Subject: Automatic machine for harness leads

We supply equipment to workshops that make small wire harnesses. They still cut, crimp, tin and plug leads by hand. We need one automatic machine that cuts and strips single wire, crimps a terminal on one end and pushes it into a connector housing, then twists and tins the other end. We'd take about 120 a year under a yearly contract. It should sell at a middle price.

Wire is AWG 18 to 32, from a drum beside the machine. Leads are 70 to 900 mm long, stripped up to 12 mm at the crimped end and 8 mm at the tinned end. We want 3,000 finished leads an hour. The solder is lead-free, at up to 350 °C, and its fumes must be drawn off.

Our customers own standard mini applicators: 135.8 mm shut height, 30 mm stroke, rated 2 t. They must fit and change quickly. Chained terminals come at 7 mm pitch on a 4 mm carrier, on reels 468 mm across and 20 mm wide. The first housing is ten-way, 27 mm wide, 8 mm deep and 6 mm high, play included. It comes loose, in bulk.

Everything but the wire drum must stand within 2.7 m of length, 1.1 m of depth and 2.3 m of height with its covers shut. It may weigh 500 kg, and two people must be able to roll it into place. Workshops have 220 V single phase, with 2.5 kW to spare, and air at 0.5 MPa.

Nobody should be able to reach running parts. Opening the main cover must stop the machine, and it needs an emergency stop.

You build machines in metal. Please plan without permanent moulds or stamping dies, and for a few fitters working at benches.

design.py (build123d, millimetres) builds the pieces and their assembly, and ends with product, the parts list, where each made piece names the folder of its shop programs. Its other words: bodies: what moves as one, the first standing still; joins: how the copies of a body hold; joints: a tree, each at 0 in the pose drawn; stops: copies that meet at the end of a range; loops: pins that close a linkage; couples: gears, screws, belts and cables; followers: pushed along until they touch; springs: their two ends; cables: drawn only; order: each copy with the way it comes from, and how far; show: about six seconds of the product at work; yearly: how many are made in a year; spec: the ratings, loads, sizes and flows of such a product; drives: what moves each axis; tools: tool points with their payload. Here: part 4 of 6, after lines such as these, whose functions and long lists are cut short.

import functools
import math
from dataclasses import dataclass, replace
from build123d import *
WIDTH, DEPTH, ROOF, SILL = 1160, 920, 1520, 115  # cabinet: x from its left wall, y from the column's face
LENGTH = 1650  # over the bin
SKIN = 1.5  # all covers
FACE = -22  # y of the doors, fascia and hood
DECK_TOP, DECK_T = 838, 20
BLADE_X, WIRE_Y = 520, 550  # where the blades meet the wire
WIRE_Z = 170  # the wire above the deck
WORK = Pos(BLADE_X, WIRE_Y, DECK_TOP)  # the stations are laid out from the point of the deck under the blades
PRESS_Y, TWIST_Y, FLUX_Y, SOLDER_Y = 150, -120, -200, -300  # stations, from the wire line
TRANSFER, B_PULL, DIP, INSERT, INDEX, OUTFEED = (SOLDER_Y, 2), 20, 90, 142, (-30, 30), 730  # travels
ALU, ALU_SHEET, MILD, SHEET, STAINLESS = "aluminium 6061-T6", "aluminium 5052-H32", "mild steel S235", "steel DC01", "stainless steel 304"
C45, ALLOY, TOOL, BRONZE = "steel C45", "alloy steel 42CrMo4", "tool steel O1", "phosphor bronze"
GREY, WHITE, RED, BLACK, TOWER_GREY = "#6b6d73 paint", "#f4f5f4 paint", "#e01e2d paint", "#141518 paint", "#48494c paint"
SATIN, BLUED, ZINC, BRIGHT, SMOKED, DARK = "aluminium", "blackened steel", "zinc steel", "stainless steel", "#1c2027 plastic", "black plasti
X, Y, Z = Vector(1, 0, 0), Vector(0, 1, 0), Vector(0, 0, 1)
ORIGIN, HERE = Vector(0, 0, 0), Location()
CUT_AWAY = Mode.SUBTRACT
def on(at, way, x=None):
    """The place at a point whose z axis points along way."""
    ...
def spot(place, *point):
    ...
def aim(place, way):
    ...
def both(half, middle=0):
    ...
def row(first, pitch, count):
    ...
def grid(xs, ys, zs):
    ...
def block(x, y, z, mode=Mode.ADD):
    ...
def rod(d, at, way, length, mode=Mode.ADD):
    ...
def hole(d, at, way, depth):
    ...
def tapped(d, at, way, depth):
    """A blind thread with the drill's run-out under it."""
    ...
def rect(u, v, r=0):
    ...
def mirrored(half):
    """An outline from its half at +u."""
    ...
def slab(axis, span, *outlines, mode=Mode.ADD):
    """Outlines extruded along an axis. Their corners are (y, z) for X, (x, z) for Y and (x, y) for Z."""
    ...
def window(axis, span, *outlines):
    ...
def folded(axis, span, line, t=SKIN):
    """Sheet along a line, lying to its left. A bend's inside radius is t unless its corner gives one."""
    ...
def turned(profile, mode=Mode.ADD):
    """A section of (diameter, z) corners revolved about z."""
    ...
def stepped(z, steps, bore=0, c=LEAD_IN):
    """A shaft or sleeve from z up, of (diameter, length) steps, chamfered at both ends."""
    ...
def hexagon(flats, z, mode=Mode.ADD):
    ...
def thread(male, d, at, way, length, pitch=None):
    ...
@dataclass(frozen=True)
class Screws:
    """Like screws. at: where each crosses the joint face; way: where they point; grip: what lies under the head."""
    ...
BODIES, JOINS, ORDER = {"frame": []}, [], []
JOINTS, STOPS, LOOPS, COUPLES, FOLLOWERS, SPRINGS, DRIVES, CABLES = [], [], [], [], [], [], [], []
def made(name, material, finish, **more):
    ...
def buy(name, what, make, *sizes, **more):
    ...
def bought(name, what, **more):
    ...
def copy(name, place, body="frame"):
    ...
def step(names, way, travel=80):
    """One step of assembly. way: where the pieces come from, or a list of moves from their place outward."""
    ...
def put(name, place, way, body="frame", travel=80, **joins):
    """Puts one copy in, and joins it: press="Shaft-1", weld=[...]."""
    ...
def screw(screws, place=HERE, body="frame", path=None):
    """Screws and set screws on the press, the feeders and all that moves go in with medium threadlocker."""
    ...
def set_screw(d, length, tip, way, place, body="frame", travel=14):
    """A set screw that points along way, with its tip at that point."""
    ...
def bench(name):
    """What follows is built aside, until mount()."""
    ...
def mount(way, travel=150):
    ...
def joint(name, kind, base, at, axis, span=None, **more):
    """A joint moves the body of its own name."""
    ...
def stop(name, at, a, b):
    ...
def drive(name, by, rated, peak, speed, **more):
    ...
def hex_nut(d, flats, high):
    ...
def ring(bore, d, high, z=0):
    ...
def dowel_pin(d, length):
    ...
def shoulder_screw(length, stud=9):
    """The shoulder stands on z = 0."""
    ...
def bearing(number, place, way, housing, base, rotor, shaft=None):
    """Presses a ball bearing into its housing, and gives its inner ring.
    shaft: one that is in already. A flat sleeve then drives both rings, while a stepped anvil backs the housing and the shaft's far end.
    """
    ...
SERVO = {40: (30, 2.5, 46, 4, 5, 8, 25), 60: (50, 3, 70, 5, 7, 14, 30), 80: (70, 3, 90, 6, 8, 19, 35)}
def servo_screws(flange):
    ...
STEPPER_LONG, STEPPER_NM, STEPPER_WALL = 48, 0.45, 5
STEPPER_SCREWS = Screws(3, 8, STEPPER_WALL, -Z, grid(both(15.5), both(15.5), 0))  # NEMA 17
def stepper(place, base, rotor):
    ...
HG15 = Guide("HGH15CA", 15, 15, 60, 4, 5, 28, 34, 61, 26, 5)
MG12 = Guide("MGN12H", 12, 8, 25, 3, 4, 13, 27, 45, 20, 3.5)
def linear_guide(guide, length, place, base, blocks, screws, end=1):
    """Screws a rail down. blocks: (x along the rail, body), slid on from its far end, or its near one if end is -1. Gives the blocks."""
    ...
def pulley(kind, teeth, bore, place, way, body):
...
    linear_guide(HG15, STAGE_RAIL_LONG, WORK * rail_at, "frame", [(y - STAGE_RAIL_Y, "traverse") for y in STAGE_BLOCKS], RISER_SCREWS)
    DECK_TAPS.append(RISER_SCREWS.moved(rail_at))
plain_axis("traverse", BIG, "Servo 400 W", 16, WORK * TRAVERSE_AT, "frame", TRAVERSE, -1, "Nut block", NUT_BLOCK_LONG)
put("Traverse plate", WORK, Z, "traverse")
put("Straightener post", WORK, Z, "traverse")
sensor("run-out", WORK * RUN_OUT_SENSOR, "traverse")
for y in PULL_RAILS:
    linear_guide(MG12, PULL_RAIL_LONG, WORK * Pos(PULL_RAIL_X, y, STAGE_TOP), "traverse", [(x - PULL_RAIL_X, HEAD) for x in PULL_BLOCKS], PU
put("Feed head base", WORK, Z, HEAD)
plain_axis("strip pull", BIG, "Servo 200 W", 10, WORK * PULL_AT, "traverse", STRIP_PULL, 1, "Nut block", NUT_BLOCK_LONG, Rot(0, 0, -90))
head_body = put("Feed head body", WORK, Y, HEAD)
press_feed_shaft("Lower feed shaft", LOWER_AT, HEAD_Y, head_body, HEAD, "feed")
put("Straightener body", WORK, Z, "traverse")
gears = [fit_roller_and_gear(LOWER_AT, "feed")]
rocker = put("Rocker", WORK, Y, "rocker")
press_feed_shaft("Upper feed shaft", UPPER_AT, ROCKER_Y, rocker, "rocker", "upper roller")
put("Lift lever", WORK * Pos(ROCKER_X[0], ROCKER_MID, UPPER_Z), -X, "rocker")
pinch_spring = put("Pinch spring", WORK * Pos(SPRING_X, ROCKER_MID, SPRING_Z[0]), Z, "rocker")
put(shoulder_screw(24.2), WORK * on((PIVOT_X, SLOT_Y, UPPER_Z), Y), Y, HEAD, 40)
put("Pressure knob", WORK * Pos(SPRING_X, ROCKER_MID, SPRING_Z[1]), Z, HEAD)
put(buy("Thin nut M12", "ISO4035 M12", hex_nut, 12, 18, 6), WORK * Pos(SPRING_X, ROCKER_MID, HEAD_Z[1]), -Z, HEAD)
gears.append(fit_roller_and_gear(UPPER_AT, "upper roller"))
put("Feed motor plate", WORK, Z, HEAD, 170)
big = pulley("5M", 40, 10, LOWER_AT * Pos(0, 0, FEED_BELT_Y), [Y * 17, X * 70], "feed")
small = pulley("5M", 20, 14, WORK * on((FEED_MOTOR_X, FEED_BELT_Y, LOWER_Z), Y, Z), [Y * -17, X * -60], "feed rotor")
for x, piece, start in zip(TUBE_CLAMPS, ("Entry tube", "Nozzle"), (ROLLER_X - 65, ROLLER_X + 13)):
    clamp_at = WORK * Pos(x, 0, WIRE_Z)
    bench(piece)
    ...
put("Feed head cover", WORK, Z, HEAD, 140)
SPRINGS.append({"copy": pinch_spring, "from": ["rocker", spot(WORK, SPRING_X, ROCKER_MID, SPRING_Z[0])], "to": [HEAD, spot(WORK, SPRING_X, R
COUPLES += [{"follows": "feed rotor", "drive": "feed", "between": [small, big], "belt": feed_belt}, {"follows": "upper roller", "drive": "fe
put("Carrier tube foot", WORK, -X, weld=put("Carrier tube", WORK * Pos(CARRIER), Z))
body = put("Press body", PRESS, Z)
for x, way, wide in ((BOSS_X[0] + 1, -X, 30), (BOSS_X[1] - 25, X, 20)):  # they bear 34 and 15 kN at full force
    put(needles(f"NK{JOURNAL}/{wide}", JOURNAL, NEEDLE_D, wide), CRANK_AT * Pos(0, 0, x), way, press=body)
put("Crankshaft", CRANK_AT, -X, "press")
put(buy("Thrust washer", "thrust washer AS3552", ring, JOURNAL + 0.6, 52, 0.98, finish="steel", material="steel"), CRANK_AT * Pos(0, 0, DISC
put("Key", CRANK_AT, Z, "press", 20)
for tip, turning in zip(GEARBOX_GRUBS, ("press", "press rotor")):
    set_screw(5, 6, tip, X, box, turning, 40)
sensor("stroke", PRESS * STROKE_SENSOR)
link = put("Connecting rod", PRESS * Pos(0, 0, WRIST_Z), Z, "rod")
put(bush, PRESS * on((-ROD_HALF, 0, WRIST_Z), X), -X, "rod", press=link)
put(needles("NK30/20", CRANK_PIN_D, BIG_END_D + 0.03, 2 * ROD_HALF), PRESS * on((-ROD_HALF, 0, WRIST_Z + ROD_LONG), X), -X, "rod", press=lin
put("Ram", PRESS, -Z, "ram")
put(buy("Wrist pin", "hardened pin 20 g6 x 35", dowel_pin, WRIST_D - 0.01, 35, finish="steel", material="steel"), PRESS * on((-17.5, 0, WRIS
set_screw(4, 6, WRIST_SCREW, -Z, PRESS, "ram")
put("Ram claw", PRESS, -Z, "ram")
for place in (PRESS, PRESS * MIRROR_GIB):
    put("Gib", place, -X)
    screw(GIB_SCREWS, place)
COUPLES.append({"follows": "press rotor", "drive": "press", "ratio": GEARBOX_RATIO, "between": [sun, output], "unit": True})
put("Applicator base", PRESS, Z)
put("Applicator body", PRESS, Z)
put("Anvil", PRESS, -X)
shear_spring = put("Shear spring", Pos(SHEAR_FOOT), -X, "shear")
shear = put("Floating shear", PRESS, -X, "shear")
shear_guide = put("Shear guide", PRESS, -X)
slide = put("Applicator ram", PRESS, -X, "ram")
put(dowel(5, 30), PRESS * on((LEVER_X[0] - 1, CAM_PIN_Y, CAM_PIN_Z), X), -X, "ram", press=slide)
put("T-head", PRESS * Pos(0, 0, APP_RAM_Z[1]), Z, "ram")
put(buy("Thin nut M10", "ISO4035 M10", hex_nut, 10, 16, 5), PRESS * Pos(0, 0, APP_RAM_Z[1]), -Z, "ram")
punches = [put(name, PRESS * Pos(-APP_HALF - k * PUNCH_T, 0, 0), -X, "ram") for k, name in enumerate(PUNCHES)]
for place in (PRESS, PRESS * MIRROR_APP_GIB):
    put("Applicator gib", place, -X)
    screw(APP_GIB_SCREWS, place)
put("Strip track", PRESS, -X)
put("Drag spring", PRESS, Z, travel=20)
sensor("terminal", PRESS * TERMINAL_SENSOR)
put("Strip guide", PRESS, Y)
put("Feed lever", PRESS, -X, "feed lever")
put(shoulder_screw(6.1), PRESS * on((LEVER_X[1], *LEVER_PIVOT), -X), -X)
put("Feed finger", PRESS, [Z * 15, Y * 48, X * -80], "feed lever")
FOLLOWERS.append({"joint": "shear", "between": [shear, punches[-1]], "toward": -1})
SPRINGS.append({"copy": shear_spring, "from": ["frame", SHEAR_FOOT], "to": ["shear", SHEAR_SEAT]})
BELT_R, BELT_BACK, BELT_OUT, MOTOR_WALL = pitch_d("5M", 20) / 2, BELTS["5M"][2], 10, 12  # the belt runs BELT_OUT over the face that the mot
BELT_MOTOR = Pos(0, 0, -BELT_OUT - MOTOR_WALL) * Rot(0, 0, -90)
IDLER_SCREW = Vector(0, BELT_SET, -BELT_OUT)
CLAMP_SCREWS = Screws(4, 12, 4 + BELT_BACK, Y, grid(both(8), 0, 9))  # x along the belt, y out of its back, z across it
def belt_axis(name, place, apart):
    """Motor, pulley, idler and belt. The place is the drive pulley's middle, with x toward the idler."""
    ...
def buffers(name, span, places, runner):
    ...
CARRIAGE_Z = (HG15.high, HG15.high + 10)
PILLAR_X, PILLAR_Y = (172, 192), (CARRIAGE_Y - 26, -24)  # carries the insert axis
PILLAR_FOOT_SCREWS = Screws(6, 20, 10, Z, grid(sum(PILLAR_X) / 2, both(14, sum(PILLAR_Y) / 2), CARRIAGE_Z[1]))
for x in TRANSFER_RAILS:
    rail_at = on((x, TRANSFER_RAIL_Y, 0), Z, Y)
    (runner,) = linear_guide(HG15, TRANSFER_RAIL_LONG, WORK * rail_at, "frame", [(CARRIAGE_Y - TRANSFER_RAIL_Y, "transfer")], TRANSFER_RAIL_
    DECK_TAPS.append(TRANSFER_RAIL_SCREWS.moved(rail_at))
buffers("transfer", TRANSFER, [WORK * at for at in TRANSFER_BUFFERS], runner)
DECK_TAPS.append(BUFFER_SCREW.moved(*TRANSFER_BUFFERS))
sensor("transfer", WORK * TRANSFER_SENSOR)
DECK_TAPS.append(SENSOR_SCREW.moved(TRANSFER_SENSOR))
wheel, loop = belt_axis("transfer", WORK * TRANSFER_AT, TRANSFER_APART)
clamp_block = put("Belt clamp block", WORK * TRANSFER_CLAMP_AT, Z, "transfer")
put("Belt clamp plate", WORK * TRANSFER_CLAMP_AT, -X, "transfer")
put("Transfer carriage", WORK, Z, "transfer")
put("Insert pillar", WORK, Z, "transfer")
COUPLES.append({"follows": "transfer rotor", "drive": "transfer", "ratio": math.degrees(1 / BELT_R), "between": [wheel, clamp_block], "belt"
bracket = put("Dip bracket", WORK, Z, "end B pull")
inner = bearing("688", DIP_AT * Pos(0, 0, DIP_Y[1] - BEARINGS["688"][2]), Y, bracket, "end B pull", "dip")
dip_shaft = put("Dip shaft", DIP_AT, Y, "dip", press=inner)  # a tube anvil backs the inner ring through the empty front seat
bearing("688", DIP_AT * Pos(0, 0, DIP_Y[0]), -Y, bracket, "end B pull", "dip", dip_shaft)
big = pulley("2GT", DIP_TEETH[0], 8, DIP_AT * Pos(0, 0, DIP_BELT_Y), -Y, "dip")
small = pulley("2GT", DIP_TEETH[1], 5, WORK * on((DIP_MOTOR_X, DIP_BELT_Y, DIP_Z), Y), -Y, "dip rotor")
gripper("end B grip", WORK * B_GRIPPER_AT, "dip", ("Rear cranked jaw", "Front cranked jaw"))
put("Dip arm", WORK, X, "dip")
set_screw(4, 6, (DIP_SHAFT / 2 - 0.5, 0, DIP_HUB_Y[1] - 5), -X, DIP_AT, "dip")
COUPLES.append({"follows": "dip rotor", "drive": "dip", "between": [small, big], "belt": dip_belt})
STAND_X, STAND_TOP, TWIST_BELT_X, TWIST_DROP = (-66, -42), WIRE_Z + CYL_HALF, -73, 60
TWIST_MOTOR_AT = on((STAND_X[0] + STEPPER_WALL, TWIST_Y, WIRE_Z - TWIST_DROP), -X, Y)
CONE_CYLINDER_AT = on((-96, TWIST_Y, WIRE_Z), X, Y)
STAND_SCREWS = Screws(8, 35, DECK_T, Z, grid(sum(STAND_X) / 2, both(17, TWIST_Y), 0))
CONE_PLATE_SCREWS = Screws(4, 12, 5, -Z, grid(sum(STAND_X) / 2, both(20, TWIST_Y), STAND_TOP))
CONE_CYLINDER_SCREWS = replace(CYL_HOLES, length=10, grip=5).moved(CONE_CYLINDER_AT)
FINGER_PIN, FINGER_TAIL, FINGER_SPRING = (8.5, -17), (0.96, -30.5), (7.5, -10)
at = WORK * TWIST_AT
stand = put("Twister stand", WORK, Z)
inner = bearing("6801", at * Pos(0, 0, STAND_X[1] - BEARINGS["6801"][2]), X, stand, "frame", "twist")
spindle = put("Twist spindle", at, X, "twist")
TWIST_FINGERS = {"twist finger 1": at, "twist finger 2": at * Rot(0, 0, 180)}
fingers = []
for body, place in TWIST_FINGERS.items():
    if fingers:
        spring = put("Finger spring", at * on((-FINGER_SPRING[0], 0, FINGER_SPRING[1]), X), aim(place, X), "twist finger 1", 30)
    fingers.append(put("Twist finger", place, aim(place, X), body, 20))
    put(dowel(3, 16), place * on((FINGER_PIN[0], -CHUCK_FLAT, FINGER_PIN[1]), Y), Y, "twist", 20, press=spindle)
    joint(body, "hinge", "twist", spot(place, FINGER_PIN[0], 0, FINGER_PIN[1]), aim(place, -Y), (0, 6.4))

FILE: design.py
JOINS.append([inner, spindle, "press"])
bearing("6801", at * Pos(0, 0, STAND_X[0]), -X, stand, "frame", "twist", spindle)  # this anvil is slotted likewise
twist_motor = stepper(WORK * TWIST_MOTOR_AT, "frame", "twist rotor")
big = pulley("2GT", 40, 12, at * Pos(0, 0, TWIST_BELT_X), -X, "twist")
small = pulley("2GT", 40, 5, at * Pos(-TWIST_DROP, 0, TWIST_BELT_X) * Rot(0, 0, 90), -X, "twist rotor")
twist_belt = belt("Twist belt", "2GT", 40, 40, TWIST_DROP, at * Pos(-TWIST_DROP, 0, TWIST_BELT_X))
bench("cone")
put("Cone cylinder plate", WORK, Z)
cylinder("twist cone", WORK * CONE_CYLINDER_AT, -Z)
screw(CONE_CYLINDER_SCREWS, WORK)
cone = put("Cone rod", at, X, "twist cone")
mount(-X, 90)
screw(CONE_PLATE_SCREWS, WORK)
mount(Z)
to_deck(STAND_SCREWS)
joint("twist", "hinge", "frame", spot(at, 0, 0, STAND_X[1]), X)
joint("twist rotor", "hinge", "frame", spot(WORK, TWIST_MOTOR_AT.position), X)
COUPLES.append({"follows": "twist rotor", "drive": "twist", "between": [small, big], "belt": twist_belt})
FOLLOWERS += [{"joint": body, "between": [finger, cone], "toward": -1} for body, finger in zip(TWIST_FINGERS, fingers)]
SPRINGS.append({"copy": spring, "from": ["twist finger 2", spot(at, -FINGER_SPRING[0], 0, FINGER_SPRING[1])], "to": ["twist finger 1", spot(at, FINGER_SPRING[0], 0, FINGER_SPRING[1])]})
drive("twist", twist_motor, 0.7 * STEPPER_NM, STEPPER_NM, 9000)

# ================================================================ flux, solder, scraper and fume pipe, in WORK
BATH, POT_D, POT_LOW, HEATER_Z = 80, 64, 45, 52  # cup and pot are kept full to their rims at BATH: the wire dips up to 8 mm
CUP_AT, POT_AT, SCRAPER_AT = Pos(-2, FLUX_Y, 0), Pos(-12, SOLDER_Y, 0), Pos(-85, SOLDER_Y, 70)
CUP_SCREW = Screws(8, 40, DECK_T, Z, [ORIGIN])
POT_LEGS = [Vector(0, 22), Vector(-19, -14), Vector(19, -14)]
POT_SCREWS = Screws(4, 30, DECK_T + SKIN, Z, [p + Z * SKIN for p in POT_LEGS])
SCRAPER_POSTS = grid(both(18), both(30), 0)
SCRAPER_PLATE_SCREWS = Screws(5, 12, STEPPER_WALL, -Z, SCRAPER_POSTS)
SCRAPER_ARM_Z, SCRAPER_REACH = (13, 23), (45, 100)
SCRAPER_BLADE_SCREWS = Screws(3, 8, 3, X, grid(-4, (-58, -88), 18))
FUME, FUME_D, FUME_WALL, FUME_RISE, FUME_R, FUME_REACH = Vector(-255, SOLDER_Y, 0), 40, 2, (-60, 90), 100, 100
FUME_FLANGE_SCREWS = Screws(5, 12, 3, -Z, [FUME + Y * y for y in both(34)])
PUMP_AT, BOTTLE_AT, SOLDER_FEEDER_AT = Pos(-260, -170, 0), Pos(-350, -170, 0), Pos(-195, -385, 0)
UNIT_SCREWS = Screws(4, 12, 3, -Z, grid(both(30), 0, 0))


@made("Flux cup", "acetal (POM)", "white plastic")
def make_flux_cup():
    with BuildPart() as part:
        turned([(0, 0), (39, 0), (40, 0.5), (40, BATH - 0.5), (39, BATH), (30, BATH), (30, BATH - 20), (0, BATH - 20)])
        CUP_SCREW.tap()
    return part.part


@made("Solder pot", "titanium grade 2", "steel")
def make_solder_pot():
    with BuildPart() as part:
        turned([(0, POT_LOW), (POT_D - 1, POT_LOW), (POT_D, POT_LOW + 0.5), (POT_D, BATH), (POT_D - 4, BATH), (44, BATH - 4), (44, BATH - 19), (0, BATH - 19)])  # the dross goes up its sloping lip
        hole(8, (-POT_D / 2, 0, HEATER_Z), X, POT_D)
        hole(6, (0, 0, HEATER_Z), -Y, POT_D / 2)
        tapped(4, [p + Z * POT_LOW for p in POT_LEGS], Z, 8)
    return part.part


@made("Dross tray", STAINLESS, BRIGHT)
def make_dross_tray():
    with BuildPart() as part:
        pan((-40, 44), both(52), 20)
        POT_SCREWS.clear()
    return part.part


def pillar(d, across, high, stud):
    """A spacer with a stud at z = high and a tapped hole at z = 0."""
    with BuildPart() as part:
        hexagon(across, (0, high))
        rod(d, (0, 0, high), Z, stud)
        hole(d, ORIGIN, Z, 12)
    return part.part


def buy_pillar(name, what, d, across, high, stud, **more):
    return buy(name, what, pillar, d, across, high, stud, threads=[thread(True, d, (0, 0, high), Z, stud), thread(False, d, ORIGIN, Z, 12)], **more)


@made("Scraper plate", ALU, SATIN)
def make_scraper_plate():
    with BuildPart() as part:
        slab(Z, (0, STEPPER_WALL), rect(both(26), both(38), 5))
        hole(22, ORIGIN, Z, STEPPER_WALL)
        STEPPER_SCREWS.clear()
        SCRAPER_PLATE_SCREWS.clear()
    return part.part


@made("Scraper arm", STAINLESS, BRIGHT)
def make_scraper_arm():
    with BuildPart() as part:
        slab(Z, SCRAPER_ARM_Z, mirrored([(4, -SCRAPER_REACH[1]), (4, -16, 6), (9, -8), (9, 9, 6)]))
        hole(5.02, (0, 0, SCRAPER_ARM_Z[0]), Z, 10)
        hole(4, (0, 0, 18), X, 9)
        SCRAPER_BLADE_SCREWS.tap(8)
    return part.part


@made("Scraper blade", "titanium grade 2", "steel")
def make_scraper_blade():
    with BuildPart() as part:
        slab(X, (-7, -4), rect((-SCRAPER_REACH[1], -SCRAPER_REACH[0]), (BATH + 0.3 - SCRAPER_AT.position.Z, SCRAPER_ARM_Z[1] + 1), 1))
        SCRAPER_BLADE_SCREWS.clear()
    return part.part


@made("Fume pipe", STAINLESS, BRIGHT)
def make_fume_pipe():
    with BuildPart() as part:
        with BuildLine(Plane.XZ):
            up = Line((0, FUME_RISE[0]), (0, FUME_RISE[1]))
            bend = JernArc(up @ 1, up % 1, FUME_R, -90)
            Line(bend @ 1, bend @ 1 + X * FUME_REACH)
        with BuildSketch(Plane.XY.offset(FUME_RISE[0])):
            Circle(FUME_D / 2)
            Circle(FUME_D / 2 - FUME_WALL, mode=CUT_AWAY)
        sweep()
    return part.part


@made("Fume pipe flange", STAINLESS, BRIGHT)
def make_fume_pipe_flange():
    with BuildPart() as part:
        slab(Z, (0, 3), rect(both(29, FUME.X), both(43, FUME.Y), 12))
        hole(FUME_D + 0.3, FUME, Z, 3)
        FUME_FLANGE_SCREWS.clear()
    return part.part


@bought("Flux pump", "peristaltic pump 24 V 5 W on its foot", finish="#3468b0 plastic", material="PC", grams=180)
def flux_pump():
    with BuildPart() as part:
        slab(Z, (0, 3), rect(both(37), both(20), 3))
        block(both(22), both(3), (3, 50))
        rod(40, (0, -20, 30), Y, 18)
        rod(28, (0, 2, 30), Y, 44)
        UNIT_SCREWS.clear()
    return part.part


@bought("Flux bottle", "flux bottle 250 ml in its holder", finish="#e8e2cc plastic", material="PP", grams=300)
def flux_bottle():
    with BuildPart() as part:
        slab(Z, (0, 3), rect(both(37), both(26), 3))
        turned([(0, 3), (50, 3), (50, 115, 10), (26, 130), (26, 134), (30, 134), (30, 148), (0, 148)])
        UNIT_SCREWS.clear()
    return part.part


@bought("Solder feeder", "solder wire feeder 24 V 10 W with a 1 kg spool", finish=SATIN, material="aluminium", grams=1500)
def solder_feeder():
    with BuildPart() as part:
        slab(Z, (0, 3), rect(both(37), both(22), 3))
        block(both(22), both(21), (3, 120))
        block(both(8), (14, 21), (120, 170))
        for d, y, long in ((66, 11, 3), (52, -19, 30), (66, -22, 3)):
            rod(d, (0, y, 160), Y, long)
        UNIT_SCREWS.clear()
    return part.part


put("Flux cup", WORK * CUP_AT, Z)
to_deck(CUP_SCREW.moved(CUP_AT))
put("Dross tray", WORK * POT_AT, Z)
bench("pot")
put("Solder pot", WORK * POT_AT, Z)
standoff = buy_pillar("Ceramic standoff", "ceramic standoff M4, male and female", 4, 11, POT_LOW - SKIN, 6, finish="white plastic", material="ceramic")
step([copy(standoff, WORK * POT_AT * Pos(p + Z * SKIN)) for p in POT_LEGS], -Z)
put(buy("Cartridge heater", "cartridge heater 220 V 300 W, 8 x 60, with thermocouple, thermal fuse and earth lead", dowel_pin, 7.96, 60, finish=BRIGHT, material="steel"),
    WORK * POT_AT * on((-POT_D / 2, 0, HEATER_Z), X), -X)
set_screw(6, 8, (0, -3.98, HEATER_Z), Y, WORK * POT_AT, travel=35)
mount(Z)
to_deck(POT_SCREWS.moved(POT_AT))
at = WORK * SCRAPER_AT
spacer = buy_pillar("Spacer M5x70", "hexagon spacer M5 x 70, male and female", 5, 8, SCRAPER_AT.position.Z, 10, finish=ZINC, material="steel")
step([copy(spacer, at * on(p, -Z)) for p in SCRAPER_POSTS], Z)
DECK_TAPS.append(Screws(5, 10, 0, -Z, [spot(SCRAPER_AT, p) - Z * SCRAPER_AT.position.Z for p in SCRAPER_POSTS]))
bench("scraper unit")
put("Scraper plate", at, Z)
scraper_motor = stepper(at * Rot(0, 0, 90), "frame", "scraper")
put("Scraper arm", at, Z, "scraper")
set_screw(4, 6, (2.5, 0, 18), -X, at, "scraper")
put("Scraper blade", at, -X, "scraper")
screw(SCRAPER_BLADE_SCREWS, at, "scraper")
mount(Z)
screw(SCRAPER_PLATE_SCREWS, at)
joint("scraper", "hinge", "frame", at.position, Z)
drive("scraper", scraper_motor, 0.75 * STEPPER_NM, STEPPER_NM, 360)
bench("fume pipe")
put("Fume pipe flange", WORK, -Z, weld=put("Fume pipe", WORK * Pos(FUME), Z))
mount(Z)
to_deck(FUME_FLANGE_SCREWS)
for name, place in (("Flux pump", PUMP_AT), ("Flux bottle", BOTTLE_AT), ("Solder feeder", SOLDER_FEEDER_AT)):
    put(name, WORK * place, Z)
    to_deck(UNIT_SCREWS.moved(place))

# ================================================================ insertion and housing supply, in WORK
# The chuck rides on the transfer carriage. It takes the lead just behind its terminal as this comes through the blades, and the length is fed as a loop.
# On leads under 160 mm it lets go while end B is dipped. A ten-way housing, 27 wide, is in the nest; nest, track and bowl are changed with the housing.
SLED_LONG, SLED_RAIL, SLED_SIDE = 30, -44, 26  # the sled's length, its rail and the face for its post, in the screw's own axes
CHUCK_X, INSERT_Y, INSERT_PLATE_Z, INDEX_X, INDEX_Y = 52, -80, (193, 203), 244, -70
INSERT_SLED = on((CHUCK_X + SLED_LONG / 2, INSERT_Y, INSERT_PLATE_Z[1] + SMALL.half), -X, -Y)
PILLAR_TOP_SCREWS = Screws(5, 12, 4, -Z, grid(sum(PILLAR_X) / 2, (-63, -49), INSERT_PLATE_Z[0]))
INDEX_SLED = on((INDEX_X, INDEX_Y - SLED_LONG / 2, SMALL.half), Y, -X)
SLED_BLOCK = on((SLED_RAIL, -SMALL.half, SLED_LONG / 2), Y, Z)
SLED_SCREWS = MG12.block_screws(30, 27).moved(SLED_BLOCK)
SLED_POST_SCREWS = Screws(5, 20, 10, -X, grid(SLED_SIDE, (-8, 13), 19))
CHUCK_AT = on((CHUCK_X, 0, WIRE_Z + GRIP_POINT), -Z, Y)
CHUCK_SCREWS = replace(GRIP_END_HOLES, length=16, grip=10)
NEST_X, NEST_LOW, NEST_HALF, NEST_LIP, HOUSING = (200, 219), WIRE_Z - 12, 28, (1.5, 0.8), (8, 6)  # a housing's depth and height, with play
NEST_SCREWS = Screws(4, 30, 22, -Z, grid(NEST_X[0] + 13, both(18), NEST_LOW))
PLUNGER = Vector(NEST_X[0] + HOUSING[0] / 2, 7, WIRE_Z + HOUSING[1] / 2)  # stops the queue; with the escapement shut, the nest moves on and it climbs the first housing
RUN_X, RUN_Y, RUN_LOW = (NEST_X[0] - 6, NEST_X[0] + 14), (NEST_HALF + INDEX[1] + 1, 183), WIRE_Z - CYL_HALF - 8  # the straight track
FEEDER_AT, FEEDER_HIGH = Pos(sum(RUN_X) / 2, 155, 0), 90
FEEDER_SCREWS = Screws(5, 85, DECK_T + RUN_LOW - FEEDER_HIGH, Z, grid(0, both(18), RUN_LOW - FEEDER_HIGH))
RUN_SCREWS = Screws(4, 20, 13, -Z, grid(NEST_X[0] + HOUSING[0] / 2, both(16, FEEDER_AT.position.Y), RUN_LOW))
ESCAPEMENT_AT = on((NEST_X[0] + HOUSING[0] + CYL_ROD, RUN_Y[0] + 17, WIRE_Z), -X, Y)
ESCAPEMENT_SCREWS = replace(CYL_HOLES, length=12, grip=8).moved(ESCAPEMENT_AT)
HOUSING_SENSOR = on((RUN_X[1], 112, RUN_LOW + 8), X, Z)
BOWL_D, BOWL_Z, SPIRAL_R, SPIRAL_PITCH, SPIRAL_TAIL, SPIRAL_BAR = 220, (110, WIRE_Z - 6), 101.3, 45, 70, (14, 3)
BOWL_AT = Pos(NEST_X[0] + BOWL_D / 2 - SKIN, RUN_Y[1] + 2 + SPIRAL_TAIL, 0)
BOWL_FEET = Screws(6, 30, DECK_T, Z, [Vector(0, 60), Vector(-52, -30), Vector(52, -30)])
BOWL_FLOOR_Z = (BOWL_Z[1] - SPIRAL_PITCH, BOWL_Z[1] - SPIRAL_PITCH + SPIRAL_BAR[1])  # level with the track's start
BOWL_SCREW = Screws(10, 25, BOWL_FLOOR_Z[1] - BOWL_Z[0], -Z, [Z * BOWL_Z[0]])


def sled_axis(sled, span, sign, rail_long, rail_from):
    """The places of a sled's screw and rail, and the screws that hold both down."""
    kit_at = sled * Pos(0, 0, -SMALL.start - SMALL.nut[4] - (span[1] if sign < 0 else -span[0]))
    rail_at = sled * SLED_BLOCK * Pos(rail_from + rail_long, 0, 0) * Rot(0, 0, 180)
    return kit_at, rail_at, MG12.rail_screws(rail_long, 12), axis_feet(SMALL, kit_at, axis_end(SMALL, span, SLED_LONG))


INSERT_RAIL, INDEX_RAIL = (195, -169), (125, -62)  # length, and where it starts from the block
INSERT_AT, INSERT_RAIL_AT, INSERT_RAIL_SCREWS, INSERT_FEET = sled_axis(INSERT_SLED, (0, INSERT), -1, *INSERT_RAIL)
INDEX_AT, INDEX_RAIL_AT, INDEX_RAIL_SCREWS, INDEX_FEET = sled_axis(INDEX_SLED, INDEX, 1, *INDEX_RAIL)


@made("Sled", ALU, SATIN)
def make_sled():
    with BuildPart() as part:
        slab(Z, (0, SLED_LONG), [(SLED_SIDE, -17), (SLED_SIDE, SMALL.half), (SLED_RAIL - 15, SMALL.half), (SLED_RAIL - 15, MG12.high - SMALL.half), (-20, MG12.high - SMALL.half, 6), (-20, -17)])
        nut_seat(SMALL, HERE, SLED_LONG)
        SLED_SCREWS.clear(4)
        SLED_POST_SCREWS.tap()
    return part.part


@made("Insert pillar", ALU, SATIN)
def make_insert_pillar():
    with BuildPart() as part:
        block(PILLAR_X, PILLAR_Y, (CARRIAGE_Z[1], INSERT_PLATE_Z[0]))
        PILLAR_FOOT_SCREWS.tap()
        PILLAR_TOP_SCREWS.tap()
    return part.part


@made("Insert plate", ALU, SATIN)
def make_insert_plate():
    with BuildPart() as part:
        slab(Z, INSERT_PLATE_Z, rect((CHUCK_X - 38, INSERT_AT.position.X - 2), (INSERT_Y - 24, PILLAR_Y[1]), 3))
        PILLAR_TOP_SCREWS.clear(6)
        for screws in (*INSERT_FEET, INSERT_RAIL_SCREWS.moved(INSERT_RAIL_AT)):
            screws.tap(10)
    return part.part


@made("Chuck arm", ALU, SATIN)
def make_chuck_arm():
    face, low, under = INSERT_Y - SLED_SIDE, INSERT_PLATE_Z[1] + 6, WIRE_Z + GRIP_POINT
    with BuildPart() as part:
        slab(X, both(12, CHUCK_X - 2), [(face - 10, low), (face, low), (face, under + 3, 3), (-20, under + 3, 3), (-20, under), (17, under), (17, under + 10), (-19, under + 10, 6), (-30, under + 16, 6), (face - 10, under + 16, 8)])
        SLED_POST_SCREWS.moved(INSERT_SLED).clear()
        CHUCK_SCREWS.moved(CHUCK_AT).clear()
    return part.part


@made("Nest post", ALU, SATIN)
def make_nest_post():
    front, back = both(SLED_LONG / 2, INDEX_Y + 2)
    with BuildPart() as part:
        slab(X, (INDEX_X - SLED_SIDE - 16, INDEX_X - SLED_SIDE), [(front, 6), (back, 6), (back, 70, 15), (NEST_HALF, 135, 5), (NEST_HALF, NEST_LOW), (-40, NEST_LOW, 5), (front, 90, 15)])
        SLED_POST_SCREWS.moved(INDEX_SLED).clear(6)
        NEST_SCREWS.tap()
    return part.part


@made("Nest", C45, BLUED)
def make_nest():
    """Its lip keeps the housing against a pull on the leads; a full one slides out sideways."""
    front, (floor, top) = NEST_X[0] - NEST_LIP[0], both(HOUSING[1] / 2, WIRE_Z)
    with BuildPart() as part:
        block((front, NEST_X[1]), both(NEST_HALF), (NEST_LOW, top))
        block((NEST_X[0], NEST_X[0] + HOUSING[0]), both(NEST_HALF), (floor, top), CUT_AWAY)
        block((front, NEST_X[0]), both(NEST_HALF), (floor + NEST_LIP[1], top), CUT_AWAY)
        NEST_SCREWS.clear()
    return part.part


@made("Nest cover", C45, BLUED)
def make_nest_cover():
    with BuildPart() as part:
        block(NEST_X, both(NEST_HALF), (PLUNGER.Z, NEST_LOW + NEST_SCREWS.grip))
        hole(4, PLUNGER, Z, 10)
        NEST_SCREWS.clear()
    return part.part


@bought("Ball plunger", "ball plunger M4 x 9", finish=BRIGHT, material="steel", threads=[thread(True, 4, ORIGIN, Z, 9)])
def ball_plunger():
    with BuildPart() as part:
        turned([(0, -0.7), (1.4, -0.5), (2.4, 0), (4, 0), (4, 9), (0, 9)])
    return part.part


@made("Feeder riser", ALU, SATIN)
def make_feeder_riser():
    with BuildPart() as part:
        block(both(12), both(28), (0, RUN_LOW - FEEDER_HIGH))
        FEEDER_SCREWS.clear()
    return part.part


@bought("Linear feeder", "linear vibratory feeder 220 V 15 W", finish="#d8d4b8 paint", material="steel", grams=900,
        threads=FEEDER_SCREWS.threads() + RUN_SCREWS.moved(FEEDER_AT.inverse()).threads())
def linear_feeder():
    low = RUN_LOW - FEEDER_HIGH
    with BuildPart() as part:
        block(both(12), both(29), (low, low + 28))
        block(both(12), both(25), (RUN_LOW - 16, RUN_LOW))
        block(both(10), both(12), (low + 28, RUN_LOW - 24))  # coil
        for y in both(22):
            slab(X, both(9), [(y + 4, low + 27), (y + 6, low + 27), (y - 1, RUN_LOW - 15), (y - 3, RUN_LOW - 15)])  # leaf springs
        FEEDER_SCREWS.tap()
        RUN_SCREWS.moved(FEEDER_AT.inverse()).tap()
    return part.part


@made("Housing track", ALU, SATIN)
def make_housing_track():
    groove, gate = (NEST_X[0], NEST_X[0] + HOUSING[0]), ESCAPEMENT_AT.position
    with BuildPart() as part:
        block(RUN_X, RUN_Y, (RUN_LOW, WIRE_Z + 2))
        slab(Z, (RUN_LOW, WIRE_Z - CYL_HALF), [(RUN_X[1], RUN_Y[0]), (gate.X + 28, RUN_Y[0]), (gate.X + 28, gate.Y + 17), (RUN_X[1], gate.Y + 17, 6), (RUN_X[1], gate.Y + 24), (RUN_X[1] - 1, gate.Y)])
        block(groove, RUN_Y, (WIRE_Z - HOUSING[1] / 2, WIRE_Z + 2), CUT_AWAY)
        window(Z, (WIRE_Z - 4, WIRE_Z + 2), rect((groove[1] - 3, RUN_X[1] + 3), both(4, gate.Y), 3))
        RUN_SCREWS.clear(8)
        ESCAPEMENT_SCREWS.clear()
        SENSOR_SCREW.moved(HOUSING_SENSOR).tap()
        hole(3, (RUN_X[1], HOUSING_SENSOR.position.Y, WIRE_Z - 1), -X, RUN_X[1] - groove[1])  # the sensor looks through here
    return part.part


@bought("Bowl drive", "vibratory bowl drive 220 V 60 W on rubber feet", finish="#d8d4b8 paint", material="steel", grams=11000, threads=BOWL_FEET.threads() + BOWL_SCREW.threads())
def bowl_drive():
    with BuildPart() as part:
        rod(30, BOWL_FEET.at, Z, 16)
        stepped(16, [(166, 26), (158, BOWL_Z[0] - 52), (130, 10)], c=2)
        BOWL_FEET.tap()
        BOWL_SCREW.tap()
    return part.part


BOWL_CORNER = 6


@made("Bowl", STAINLESS, BRIGHT)
def make_bowl():
    low, top = BOWL_Z
    with BuildPart() as part:
        turned([(11, low), (BOWL_D, low, BOWL_CORNER + SKIN), (BOWL_D, top), (BOWL_D - 2 * SKIN, top), (BOWL_D - 2 * SKIN, low + SKIN, BOWL_CORNER), (11, low + SKIN)])
    return part.part


SPIRAL_START = Vector(-SPIRAL_R, 0, BOWL_Z[1] + SPIRAL_BAR[1] / 2 - SPIRAL_PITCH)


@made("Bowl track", STAINLESS, BRIGHT)
def make_bowl_track():
    """The wipers and cut-outs that a tuner fits by trial, to turn each kind of housing the right way, are left off"""
    with BuildPart() as part:
        with BuildLine(mode=Mode.PRIVATE):
            coil = Helix(SPIRAL_PITCH, SPIRAL_PITCH, SPIRAL_R, (0, 0, SPIRAL_START.Z)).rotate(Axis.Z, 180)
        with BuildSketch(Plane(coil @ 0, X, -Y)):
            Rectangle(*SPIRAL_BAR)
        sweep(path=coil, is_frenet=True)
        with BuildSketch(Plane(coil @ 1, X, -Y)):
            Rectangle(*SPIRAL_BAR)
        extrude(amount=SPIRAL_TAIL)
    return part.part


@made("Bowl floor", STAINLESS, BRIGHT)
def make_bowl_floor():
    inner = SPIRAL_R - SPIRAL_BAR[0] / 2 - 0.3
    notch = [Vector(-r, 0).rotate(Axis.Z, a) for r, a in ((BOWL_D, -0.2), (inner, -0.2), (inner, 14), (inner, 28), (BOWL_D, 28))]
    with BuildPart() as part:
        rod(BOWL_D - 2 * SKIN - 0.4, Z * BOWL_FLOOR_Z[0], Z, SPIRAL_BAR[1])
        window(Z, BOWL_FLOOR_Z, [(p.X, p.Y) for p in notch])  # the track rises through here
        BOWL_SCREW.clear()
    return part.part


@made("Bowl fence", STAINLESS, BRIGHT)
def make_bowl_fence():
    r = BOWL_D / 2
    with BuildPart() as part:
        folded(Z, (BOWL_Z[1], BOWL_Z[1] + 8), [(4, r), (-r, r, r - SKIN), (-r, -SPIRAL_TAIL)])
    return part.part


linear_guide(MG12, INDEX_RAIL[0], WORK * INDEX_RAIL_AT, "frame", [(sum(INDEX_RAIL), "index")], INDEX_RAIL_SCREWS)
DECK_TAPS.append(INDEX_RAIL_SCREWS.moved(INDEX_RAIL_AT))
plain_axis("index", SMALL, "Servo 100 W", 5, WORK * INDEX_AT, "frame", INDEX, 1, "Sled", SLED_LONG)
put("Nest post", WORK, -X, "index")
put("Nest", WORK, Z, "index")
put("Nest cover", WORK, Z, "index")
screw(NEST_SCREWS, WORK, "index")
put("Ball plunger", WORK * Pos(PLUNGER), Z, "index")
screw(SLED_POST_SCREWS, WORK * INDEX_SLED, "index")
mount(Z, 200)
to_deck(*INDEX_FEET)
screw(SLED_SCREWS, WORK * INDEX_SLED, "index")
put("Feeder riser", WORK * FEEDER_AT, Z)
put("Linear feeder", WORK * FEEDER_AT, Z)
to_deck(FEEDER_SCREWS.moved(FEEDER_AT))
bench("track")
put("Housing track", WORK, Z)
cylinder("escapement", WORK * ESCAPEMENT_AT, Z)
screw(ESCAPEMENT_SCREWS, WORK)
sensor("housing", WORK * HOUSING_SENSOR)
mount(Z, 60)
screw(RUN_SCREWS, WORK, path=[Z * 40, X * 350])
put("Bowl drive", WORK * BOWL_AT, Z)
to_deck(BOWL_FEET.moved(BOWL_AT))
bench("bowl")
bowl = put("Bowl", WORK * BOWL_AT, Z)
gap = BOWL_FLOOR_Z[0] - BOWL_Z[0] - SKIN
put(buy("Bowl spacer", f"spacer 10.5 x 30 x {gap:g}", ring, 10.5, 30, gap, finish=BRIGHT, material=STAINLESS), WORK * BOWL_AT * Pos(0, 0, BOWL_Z[0] + SKIN), Z)
for name in ("Bowl floor", "Bowl track", "Bowl fence"):
    put(name, WORK * BOWL_AT, Z, weld=bowl)
mount(Z, 70)
screw(BOWL_SCREW, WORK * BOWL_AT)
bench("insert unit")
put("Insert plate", WORK, Z, "transfer")
linear_guide(MG12, INSERT_RAIL[0], WORK * INSERT_RAIL_AT, "transfer", [(sum(INSERT_RAIL), "insert")], INSERT_RAIL_SCREWS, -1)
plain_axis("insert", SMALL, "Servo 100 W", 20, WORK * INSERT_AT, "transfer", (0, INSERT), -1, "Sled", SLED_LONG)
mount(Z)
for screws in INSERT_FEET:
    screw(screws, WORK, "transfer")
screw(SLED_SCREWS, WORK * INSERT_SLED, "insert")
gripper("chuck", WORK * CHUCK_AT, "insert")  # its jaws hold the terminal close enough to need no guides of their own
put("Chuck arm", WORK, Z, "insert")
screw(CHUCK_SCREWS, WORK * CHUCK_AT, "insert")
mount([X * 40, Z * 150])
screw(SLED_POST_SCREWS, WORK * INSERT_SLED, "insert")
mount([Z * 12, X * 40, Z * 400])
screw(PILLAR_TOP_SCREWS, WORK, "transfer", [Z * 200])
earth_stud(DECK_EARTH, WORK)

# ================================================================ outfeed, in OUT: x along the beam, y from its front, z from the rail
OUT = Pos(540, 124, 992)
BEAM_LONG, BEAM_Z, OUT_HOME, OUT_POSTS, OUT_RAIL_LONG = 930, (-50, 17), 85, (180, 540), 850
OUT_AT, OUT_APART = on((BEAM_LONG - 30, -BELT_OUT, -17), -Y, -X), BEAM_LONG - 52
OUT_RAIL_AT = on((15, MOTOR_WALL, 0), Y, X)

OUT_RAIL_SCREWS = HG15.rail_screws(OUT_RAIL_LONG, 20)
OUT_BUFFERS = [on((OUT_HOME + at + side * (HG15.long + BUFFER_D) / 2, MOTOR_WALL, -16), Y) for at, side in ((0, -1), (OUTFEED, 1))]
OUT_SENSOR = on((OUT_HOME - 10, MOTOR_WALL, -28), Y)
OUT_PLATE_Y = (MOTOR_WALL + HG15.high, MOTOR_WALL + HG15.high + 8)
OUT_BLOCK_SCREWS = HG15.block_screws(12, 8).moved(on((OUT_HOME, MOTOR_WALL, 0), Y, X))
OUT_CLAMP_AT = on((OUT_HOME, -BELT_OUT, OUT_AT.position.Z + BELT_R + BELT_BACK), -Y, X)
OUT_GRIPPER_AT = on((OUT_HOME + 38, OUT_PLATE_Y[1], DECK_TOP + WIRE_Z - OUT.position.Z), Y, -Z)
OUT_GRIPPER_SCREWS = replace(GRIP_END_HOLES, length=12, grip=8)
OUT_POST_LOW = DECK_TOP - OUT.position.Z
BEAM_SCREWS = Screws(6, 20, 6, Y, grid(both(8), MOTOR_WALL, -36))
OUT_POST_SCREWS = Screws(6, 35, DECK_T, Z, grid(both(8), MOTOR_WALL + 12, OUT_POST_LOW))
RAIL_COVER_SCREWS = cover_screws(Z, grid(row(60, 260, 4), MOTOR_WALL / 2, BEAM_Z[0]), 4)
RAIL_COVER_Y, RAIL_COVER_TOP, LINK_X, LINK_PITCH, LINK_LONG = -32, 26.5, 178, 106, 86


@made("Outfeed beam", ALU, BLACK)
def make_outfeed_beam():
    motor = OUT_AT * BELT_MOTOR
    with BuildPart() as part:
        slab(Y, (0, MOTOR_WALL), rect((0, BEAM_LONG + 2), BEAM_Z, 1))
        hole(SERVO[60][0], motor.position, -Y, MOTOR_WALL)
        hole(8, spot(OUT_AT, IDLER_SCREW + X * OUT_APART), Y, MOTOR_WALL)
        for screws in (servo_screws(60).moved(motor), OUT_RAIL_SCREWS.moved(OUT_RAIL_AT), BUFFER_SCREW.moved(*OUT_BUFFERS), SENSOR_SCREW.moved(OUT_SENSOR)):
            screws.tap(MOTOR_WALL)
        BEAM_SCREWS.moved(*(Pos(x, 0, 0) for x in OUT_POSTS)).clear(6)
        RAIL_COVER_SCREWS.tap()
    return part.part


@made("Outfeed post", ALU, SATIN)
def make_outfeed_post():
    with BuildPart() as part:
        block(both(15), (MOTOR_WALL, MOTOR_WALL + 24), (OUT_POST_LOW, -26))
        BEAM_SCREWS.tap(24)
        OUT_POST_SCREWS.tap()
    return part.part


@made("Outfeed carriage", ALU, SATIN)
def make_outfeed_carriage():
    x, over = both(20, OUT_HOME), BEAM_Z[1] + 1
    with BuildPart() as part:
        block((x[0], OUT_HOME + 52), OUT_PLATE_Y, (-19, 34))
        slab(Z, (over, over + 6), [(x[0], -26), (x[1], -26), (x[1], OUT_PLATE_Y[0], 12), (x[1] + 20, OUT_PLATE_Y[0]), (x[1] + 20, OUT_PLATE_Y[1]), (x[0], OUT_PLATE_Y[1])])
        block(x, (-26, -4), (OUT_CLAMP_AT.position.Z, over))
        OUT_BLOCK_SCREWS.clear()
        OUT_GRIPPER_SCREWS.moved(OUT_GRIPPER_AT).clear()
        CLAMP_SCREWS.moved(OUT_CLAMP_AT).tap()
    return part.part


@made("Outfeed cover", STAINLESS, BRIGHT)
def make_outfeed_cover():
    low, middle = BEAM_Z[0] - SKIN, -11
    links = row(LINK_X, LINK_PITCH, 7)
    with BuildPart() as part:
        folded(X, (-4, BEAM_LONG + 2), [(MOTOR_WALL, RAIL_COVER_TOP), (RAIL_COVER_Y, RAIL_COVER_TOP), (RAIL_COVER_Y, low), (MOTOR_WALL, low)])
        window(Y, (RAIL_COVER_Y, RAIL_COVER_Y + SKIN), *(rect(both(LINK_LONG / 2, x), both(4.5, z), 4) for x in links for z in both(12, middle)),
               *(rect(both(42, x + LINK_PITCH / 2), both(5, middle), 4.5) for x in links))
        RAIL_COVER_SCREWS.clear()
    return part.part


for x in OUT_POSTS:
    put("Outfeed post", OUT * Pos(x, 0, 0), Z)
    to_deck(OUT_POST_SCREWS.moved(WORK.inverse() * OUT * Pos(x, 0, 0)))
mount([Z * 145, Y * 900])
screw(DECK_SCREWS, path=[Z * 600, Y * 850])
bench("chute")
put("Chute flange", WORK, Z, weld=put("Scrap chute", WORK * Pos(CHUTE), Z), travel=120)
mount([Z * -175, X * 90, Y * 450])
screw(CHUTE_SCREWS, WORK, path=[Z * -90, X * 80, Y * 450])
DECK_TAPS.append(CHUTE_SCREWS)
put("Scrap bin", Pos(BLADE_X + CHUTE.X, WIRE_Y + CHUTE.Y, LEG_Z[0] + SKIN), [Z * 8, Y * 550], rests="Floor-1")
bench("outfeed unit")
put("Outfeed beam", OUT, Z)
(runner,) = linear_guide(HG15, OUT_RAIL_LONG, OUT * OUT_RAIL_AT, "frame", [(OUT_HOME - OUT_RAIL_AT.position.X, "outfeed")], OUT_RAIL_SCREWS)
buffers("outfeed", (0, OUTFEED), [OUT * at for at in OUT_BUFFERS], runner)
sensor("outfeed", OUT * OUT_SENSOR)
wheel, loop = belt_axis("outfeed", OUT * OUT_AT, OUT_APART)
gripper("outfeed grip", OUT * OUT_GRIPPER_AT, "outfeed")
carriage = put("Outfeed carriage", OUT, -Y, "outfeed")
screw(OUT_GRIPPER_SCREWS, OUT * OUT_GRIPPER_AT, "outfeed")
mount(Z)
screw(OUT_BLOCK_SCREWS, OUT, "outfeed")
put("Belt clamp plate", OUT * OUT_CLAMP_AT, [Z * -3, Y * -40], "outfeed")
screw(CLAMP_SCREWS, OUT * OUT_CLAMP_AT, "outfeed")
mount([Z * 10, X * 650])
for x in OUT_POSTS:
    screw(BEAM_SCREWS, OUT * Pos(x, 0, 0))
put("Outfeed cover", OUT, -Y)
screw(RAIL_COVER_SCREWS, OUT)
joint("outfeed", "slide", "frame", spot(OUT, OUT_HOME, OUT_PLATE_Y[0], 0), X, (0, OUTFEED))
COUPLES.append({"follows": "outfeed rotor", "drive": "outfeed", "ratio": -math.degrees(1 / BELT_R), "between": [wheel, carriage], "belt": loop})

# ================================================================ fascia, apron, tray and bin
LEDGE_Z, FASCIA_Z, FASCIA_X, APRON_TOP = 836, (772, DECK_TOP + 20), (TRIM_X[1] + 2, WIDTH), HOOD_Z[0] - 5  # no finger passes between apron and hood
FASCIA_SCREWS = Screws(5, 35, 20 + SKIN, -Z, grid(row(420, 220, 4), 78, DECK_TOP))
APRON_SCREWS = cover_screws(-Z, grid((440, 800, 1020), 121, DECK_TOP))
TROUGH_Y, TRAY_BACK, TRAY_TOP, TRAY_X, BIN_X, BIN_LOW = 100, 300, 948, (WIDTH, 1565), (1460, LENGTH), 710
TRAY_SLOPE_Z = (LEDGE_Z, 862)


@made("Fascia", SHEET, WHITE)
def make_fascia():
    low, top = FASCIA_Z
    with BuildPart() as part:
        folded(X, FASCIA_X, [(107, top + SKIN), (0, top + SKIN), (0, LEDGE_Z), (FACE, LEDGE_Z), (FACE, low), (0, low)])
        for x in FRONT_PIVOTS:
            block(both(15, x), (FACE, 0), (low, low + 2 * SKIN), CUT_AWAY)
        FASCIA_SCREWS.clear()
    return part.part


@made("Apron", STAINLESS, "#0c0d10 paint")
def make_apron():
    with BuildPart() as part:
        folded(X, (FASCIA_X[0], WIDTH - 2 * SKIN), [(130, DECK_TOP + SKIN), (110, DECK_TOP + SKIN), (110, 880), (18, APRON_TOP), (-10, APRON_TOP)])
        APRON_SCREWS.clear()
    return part.part


TRAY_LINE = [(FACE, LEDGE_Z), (FACE, FASCIA_Z[0]), (TROUGH_Y, FASCIA_Z[0]), (TROUGH_Y, TRAY_SLOPE_Z[0]), (TRAY_BACK, TRAY_SLOPE_Z[1]), (TRAY_BACK, TRAY_TOP)]


@made("Tray", SHEET, WHITE)
def make_tray():
    with BuildPart() as part:
        folded(X, (TRAY_X[0] + TRAY_END_T, TRAY_X[1]), TRAY_LINE)
        block((BIN_X[0], TRAY_X[1]), (FACE, TROUGH_Y + 8), (BIN_LOW, TRAY_TOP), CUT_AWAY)  # the trough opens into the bin
        window(Y, (TRAY_BACK - SKIN, TRAY_BACK), [(TRAY_X[1] - 22, TRAY_TOP), (TRAY_X[1], TRAY_TOP), (TRAY_X[1], TRAY_TOP - 22)])
    return part.part


@made("Tray end", SHEET, WHITE)
def make_tray_end():
    """Its heel bears on the rail, and takes 300 N leaning on the bin."""
    with BuildPart() as part:
        slab(X, (TRAY_X[0], TRAY_X[0] + TRAY_END_T), [(FACE, FASCIA_Z[0]), (10, FASCIA_Z[0]), (30, LEG_Z[1], 4), (TRAY_BACK + 6, LEG_Z[1], 4), (TRAY_BACK + 6, TRAY_SLOPE_Z[1] + 8, 4), (TROUGH_Y, LEDGE_Z + 6), (FACE, LEDGE_Z)])
        TRAY_SCREWS.clear()
    return part.part


@made("Bin", SHEET, WHITE)
def make_bin():
    (left, right), foot, t = BIN_X, BIN_X[0] + 36, SKIN
    with BuildPart() as part:
        folded(X, BIN_X, [(FACE, LEDGE_Z), (FACE, BIN_LOW), (TROUGH_Y, BIN_LOW), (TROUGH_Y, LEDGE_Z)])
        window(Y, (FACE, TROUGH_Y), [(left, BIN_LOW), (foot + 2 * t, BIN_LOW), (foot + 2 * t, BIN_LOW + 2 * t), (foot - 2, BIN_LOW + 2 * t), (left, FASCIA_Z[0])])
        block((right - 2 * t, right), (FACE, TROUGH_Y), (BIN_LOW, BIN_LOW + 2 * t), CUT_AWAY)
        folded(Y, (FACE + 2 * t, TROUGH_Y - 2 * t), [(left + 0.5, FASCIA_Z[0] - 1.5), (foot, BIN_LOW), (right, BIN_LOW), (right, LEDGE_Z)])
    return part.part


spacer = buy("Spacer 5x20", "spacer sleeve 5.3 x 10 x 20", ring, 5.3, 10, 20, finish=ZINC, material="steel")
step([copy(spacer, Pos(p)) for p in FASCIA_SCREWS.at], Z, 25)
put("Fascia", HERE, -Y, travel=120)
to_deck(FASCIA_SCREWS.moved(WORK.inverse()))
put("Apron", HERE, X, travel=820)
to_deck(APRON_SCREWS.moved(WORK.inverse()))

# ================================================================ red trim and band, screen and buttons
TRIM_R, TRIM_LOW, GLASS_T = 38, 150, 5


def pane(axis, face, u, v, lap=8):
    with BuildPart() as part:
        slab(axis, (face, face + GLASS_T), rect((u[0] - lap, u[1] + lap), (v[0] - lap, v[1] + lap), 5))
    return part.part


@made("Side window", "polycarbonate", SMOKED)
def make_side_window():
    return pane(X, SKIN, *SIDE_WINDOW)


@made("Trim face", SHEET, RED)
def make_trim_face():
    with BuildPart() as part:
        folded(X, (TRIM_X[0] + SKIN, TRIM_X[1] - SKIN), [(DEPTH, TRIM_TOP), (TRIM_FACE, TRIM_TOP, TRIM_R - SKIN), (TRIM_FACE, TRIM_LOW)])
    return part.part


@made("Trim cheek", SHEET, RED)
def make_trim_cheek():
    with BuildPart() as part:
        slab(X, (0, SKIN), [(TRIM_FACE, TRIM_LOW), (0, TRIM_LOW), (0, ROOF, BROW), (DEPTH, ROOF), (DEPTH, TRIM_TOP), (TRIM_FACE, TRIM_TOP, TRIM_R)])
    return part.part


@made("Trim tab", MILD, RED)
def make_trim_tab():
    with BuildPart() as part:
        slab(Z, (0, 4), rect((SKIN - 8, TRIM_X[1] - TRIM_X[0] - 8 - SKIN), both(10)))
        TRIM_SCREW.tap(4)
    return part.part


@made("Side band", SHEET, RED)
def make_side_band():
    with BuildPart() as part:
        slab(X, (-SKIN, 0), rect((0, DEPTH), BAND_Z, 1))
    return part.part


HMI = "7 inch touch screen 24 V"


@bought("Screen case", HMI, finish=DARK, material="ABS", grams=550, threads=SCREEN_SCREWS.threads(5.5))
def screen_case():
    with BuildPart() as part:
        slab(Y, (-7, 0), rect(*(both(size / 2, middle) for size, middle in zip(SCREEN_SIZE, (SCREEN.X, SCREEN.Z))), 4))
        slab(Y, (0, 32), rect(both(75, SCREEN.X), both(60, SCREEN.Z), 3))
        block(both(72, SCREEN.X), (-7, -5), both(52, SCREEN.Z), CUT_AWAY)
        SCREEN_SCREWS.tap(5.5)
    return part.part


@bought("Screen glass", HMI, finish="#1c5f96 plastic", material="glass", grams=50)
def screen_glass():
    with BuildPart() as part:
        block(both(72, SCREEN.X), (-6.5, -5), both(52, SCREEN.Z))
    return part.part


def panel_part(d, crown, back):
    """A part for a round hole in a panel whose face is z = 0."""
    with BuildPart() as part:
        turned([(0, -back), (d - 3, -back), (d - 3, -14), (d, -14), (d, 0), *crown])
    return part.part


def in_panel(name, what, d, crown, back, finish, place, t=SKIN, **more):
    put(buy(name, what, panel_part, d, crown, back, finish=finish, material="PA6", threads=[thread(True, d, ORIGIN, -Z, 14, 1.5)], **more), place, aim(place, Z))
    put(buy(f"Panel nut M{d}", f"lock nut M{d} x 1.5", hex_nut, d, d + 5, 5, finish=DARK, material="PA6", threads=[thread(False, d, ORIGIN, Z, 5, 1.5)]), place * Pos(0, 0, -t - 5), aim(place, -Z), travel=back + 5)


PUSH = [(29, 0), (29, 5), (23, 6), (23, 9, 1), (0, 9)]
bench("trim")
cheeks = [put("Trim cheek", Pos(TRIM_X[0], 0, 0), -X)]
tabs = [put("Trim tab", place, X, weld=cheeks[0]) for place in TRIM_TABS]
cheeks.append(put("Trim cheek", Pos(TRIM_X[1] - SKIN, 0, 0), X, weld=tabs))
put("Trim face", HERE, (Z - Y).normalized(), weld=cheeks)
mount((Z - Y).normalized())
for place in TRIM_TABS:
    screw(TRIM_SCREW, place, path=[Y * 70, X * -400] if place.position.Z < FRAME_TOP else [Z * -100, Y * 900] if place.position.Z == ROOF else None)
put("Side band", HERE, -X, glue="Left panel-1")
put("Side window", HERE, [X * 45, Y * 700], glue="Left panel-1")
step([copy("Screen case", HERE), copy("Screen glass", HERE)], -Y)
screw(SCREEN_SCREWS)
for p, (name, what, crown, finish) in zip(BUTTONS, (("Stop button", "emergency stop 22 mm, two NC contacts 24 V", [(29, 0), (29, 8), (22, 9), (22, 15), (40, 16), (40, 24, 5), (0, 27)], "#e01e2d plastic"),
                                                     ("Reset button", "push button 22 mm 24 V, yellow", PUSH, "#e4dc4a plastic"), ("Start button", "push button 22 mm 24 V, green", PUSH, "#49a34a plastic"))):
    in_panel(name, what, 22, crown, 45, finish, on(p, -Y), grams=60)

# ================================================================ doors: x runs from the pivot, y into the cabinet
DOOR_RETURN, FRONT_SWING, SIDE_SWING = 10, 94, 119
SIDE_DOOR_Z = (LEG_Z[0] + PIVOT_GAP, LEG_Z[1] - PIVOT_GAP)
FRONT_DOOR_WIDE, SIDE_DOOR_WIDE = ((b - a - 3) / 2 for a, b in (FRONT_PIVOTS, SIDE_PIVOTS))
LATCH_SCREWS = Screws(4, 6, SKIN, -Y, grid(0, 0, both(45)), "ISO7380")
FRONT_LATCH, SIDE_LATCH = Pos(32 - FRONT_DOOR_WIDE, -PIVOT_DEEP, 460), Pos(24 - SIDE_DOOR_WIDE, -PIVOT_DEEP, 460)
HATCH, VENT = ((-268, -22), (188, 457)), ((15, 310), row(188, 16, 7))


def door(hand, wide, z):
    """hand: 1 if it reaches to +x."""
    face, bend = -PIVOT_DEEP, 2 * SKIN
    left, right = sorted((-hand * PIVOT_IN, hand * wide))
    folded(X, (left + bend, right - bend), [(face + DOOR_T, z[1]), (face, z[1]), (face, z[0]), (face + DOOR_T, z[0])])
    folded(Z, (z[0] + bend, z[1] - bend), [(left, face + DOOR_RETURN), (left, face), (right, face), (right, face + DOOR_RETURN)])
    window(Z, z, [(-hand * (PIVOT_IN - bend), 3), (-hand * 3, face + DOOR_T), (-hand * (PIVOT_IN - bend), face + DOOR_T)])
    hole(8.2, (0, 0, z[0]), Z, z[1] - z[0])


@made("Left front door", SHEET, WHITE)
def make_left_front_door():
    with BuildPart() as part:
        door(1, FRONT_DOOR_WIDE, DOOR_Z)
    return part.part


@made("Right front door", SHEET, WHITE)
def make_right_front_door():
    with BuildPart() as part:
        door(-1, FRONT_DOOR_WIDE, DOOR_Z)
        LATCH_SCREWS.moved(FRONT_LATCH).clear()
    return part.part


@made("Hatch door", SHEET, GREY)
def make_hatch_door():
    with BuildPart() as part:
        door(-1, SIDE_DOOR_WIDE, SIDE_DOOR_Z)
        window(Y, (-PIVOT_DEEP, SKIN - PIVOT_DEEP), rect(*HATCH, 4))
        LATCH_SCREWS.moved(SIDE_LATCH).clear()
    return part.part


@made("Vent door", SHEET, GREY)
def make_vent_door():
    with BuildPart() as part:
        door(1, SIDE_DOOR_WIDE, SIDE_DOOR_Z)
        window(Y, (-PIVOT_DEEP, SKIN - PIVOT_DEEP), *(rect(VENT[0], (z, z + 8), 3) for z in VENT[1]))
    return part.part


@made("Hatch pane", "polycarbonate", SMOKED)
def make_hatch_pane():
    return pane(Y, SKIN - PIVOT_DEEP, *HATCH)


@bought("Latch", "swing-handle cabinet latch 28 x 120", finish="chrome", material="zinc", grams=160, threads=LATCH_SCREWS.threads(6))
def latch():
    with BuildPart() as part:
        slab(Y, (-9, 0), rect(both(14), both(60), 6))
        window(Y, (-9, -7), rect(both(9), (-54, 38), 3))
        slab(Y, (-10, -7), rect(both(6), (-36, 38), 2))
        hole(12, (0, -9, 48), Y, 1)
        LATCH_SCREWS.tap(6)
    return part.part


@bought("Catch", "magnetic door catch, 40 N", finish=DARK, material="PA6", grams=30)
def catch():
    with BuildPart() as part:
        slab(X, both(17), [(0, -18), (44, -18), (44, 0), (26, 0), (26, -6), (0, -6)])
        CATCH_SCREWS.clear()
    return part.part


washer = buy("Pivot washer", "nylon washer 8.4 x 14 x 2", ring, 8.4, 14, PIVOT_GAP, finish="white plastic", material="PA6")
front_at, side_at = (lambda x: Pos(x, FACE + PIVOT_DEEP, 0)), (lambda y: Pos(PIVOT_DEEP, y, 0) * CLOCKWISE)
DOORS = [("Left front door", front_at(FRONT_PIVOTS[0]), 1, DOOR_Z, FRONT_CATCHES[0], None, FRONT_SWING, "Leg-2"),
         ("Right front door", front_at(FRONT_PIVOTS[1]), -1, DOOR_Z, FRONT_CATCHES[1], FRONT_LATCH, FRONT_SWING, "Panel leg-3"),
         ("Hatch door", side_at(SIDE_PIVOTS[0]), -1, SIDE_DOOR_Z, SIDE_CATCHES[0], SIDE_LATCH, SIDE_SWING, "Left panel-1"),
         ("Vent door", side_at(SIDE_PIVOTS[1]), 1, SIDE_DOOR_Z, SIDE_CATCHES[1], None, SIDE_SWING, "Left panel-1")]
for name, at, hand, (low, top), catch_at, latch_at, swing, jamb in DOORS:
    body, out = name.lower(), aim(at, -Y)
    magnet = put("Catch", catch_at, -Z)
    screw(CATCH_SCREWS, catch_at)
    put(washer, at * Pos(0, 0, low - PIVOT_GAP), Z, travel=20)
    bench(body)
    leaf = put(name, at, out, body)
    if latch_at:
        put("Latch", at * latch_at, out, body)
        screw(LATCH_SCREWS, at * latch_at, body)
    if name == "Hatch door":
        put("Hatch pane", at, -out, body, glue=leaf)
    earth_point(body, at * on((hand * 100, SKIN - PIVOT_DEEP, 700), Y, -Z), leaf, body)
    mount(out)
    for z, way in ((low - PIVOT_GAP, Z), (top + PIVOT_GAP, -Z)):
        put(shoulder_screw(4), at * on((0, 0, z), way), [way * 45, X * hand * 70, Y * 100, X * -1200] if "front" in name else way, travel=20)
    joint(body, "hinge", "frame", spot(at, 0, 0, low), Z * -hand, (0, swing), holds_by="hand")
    stop(body, 0, leaf, magnet)
    stop(body, swing, leaf, jamb)

# ================================================================ rear, right side and roof
FANS = [on((x, DEPTH - SKIN, 560), -Y) for x in (520, 800)]
FAN_SCREWS = Screws(4, 10, SKIN, Z, grid(both(52.5), both(52.5), 0), "ISO7380")
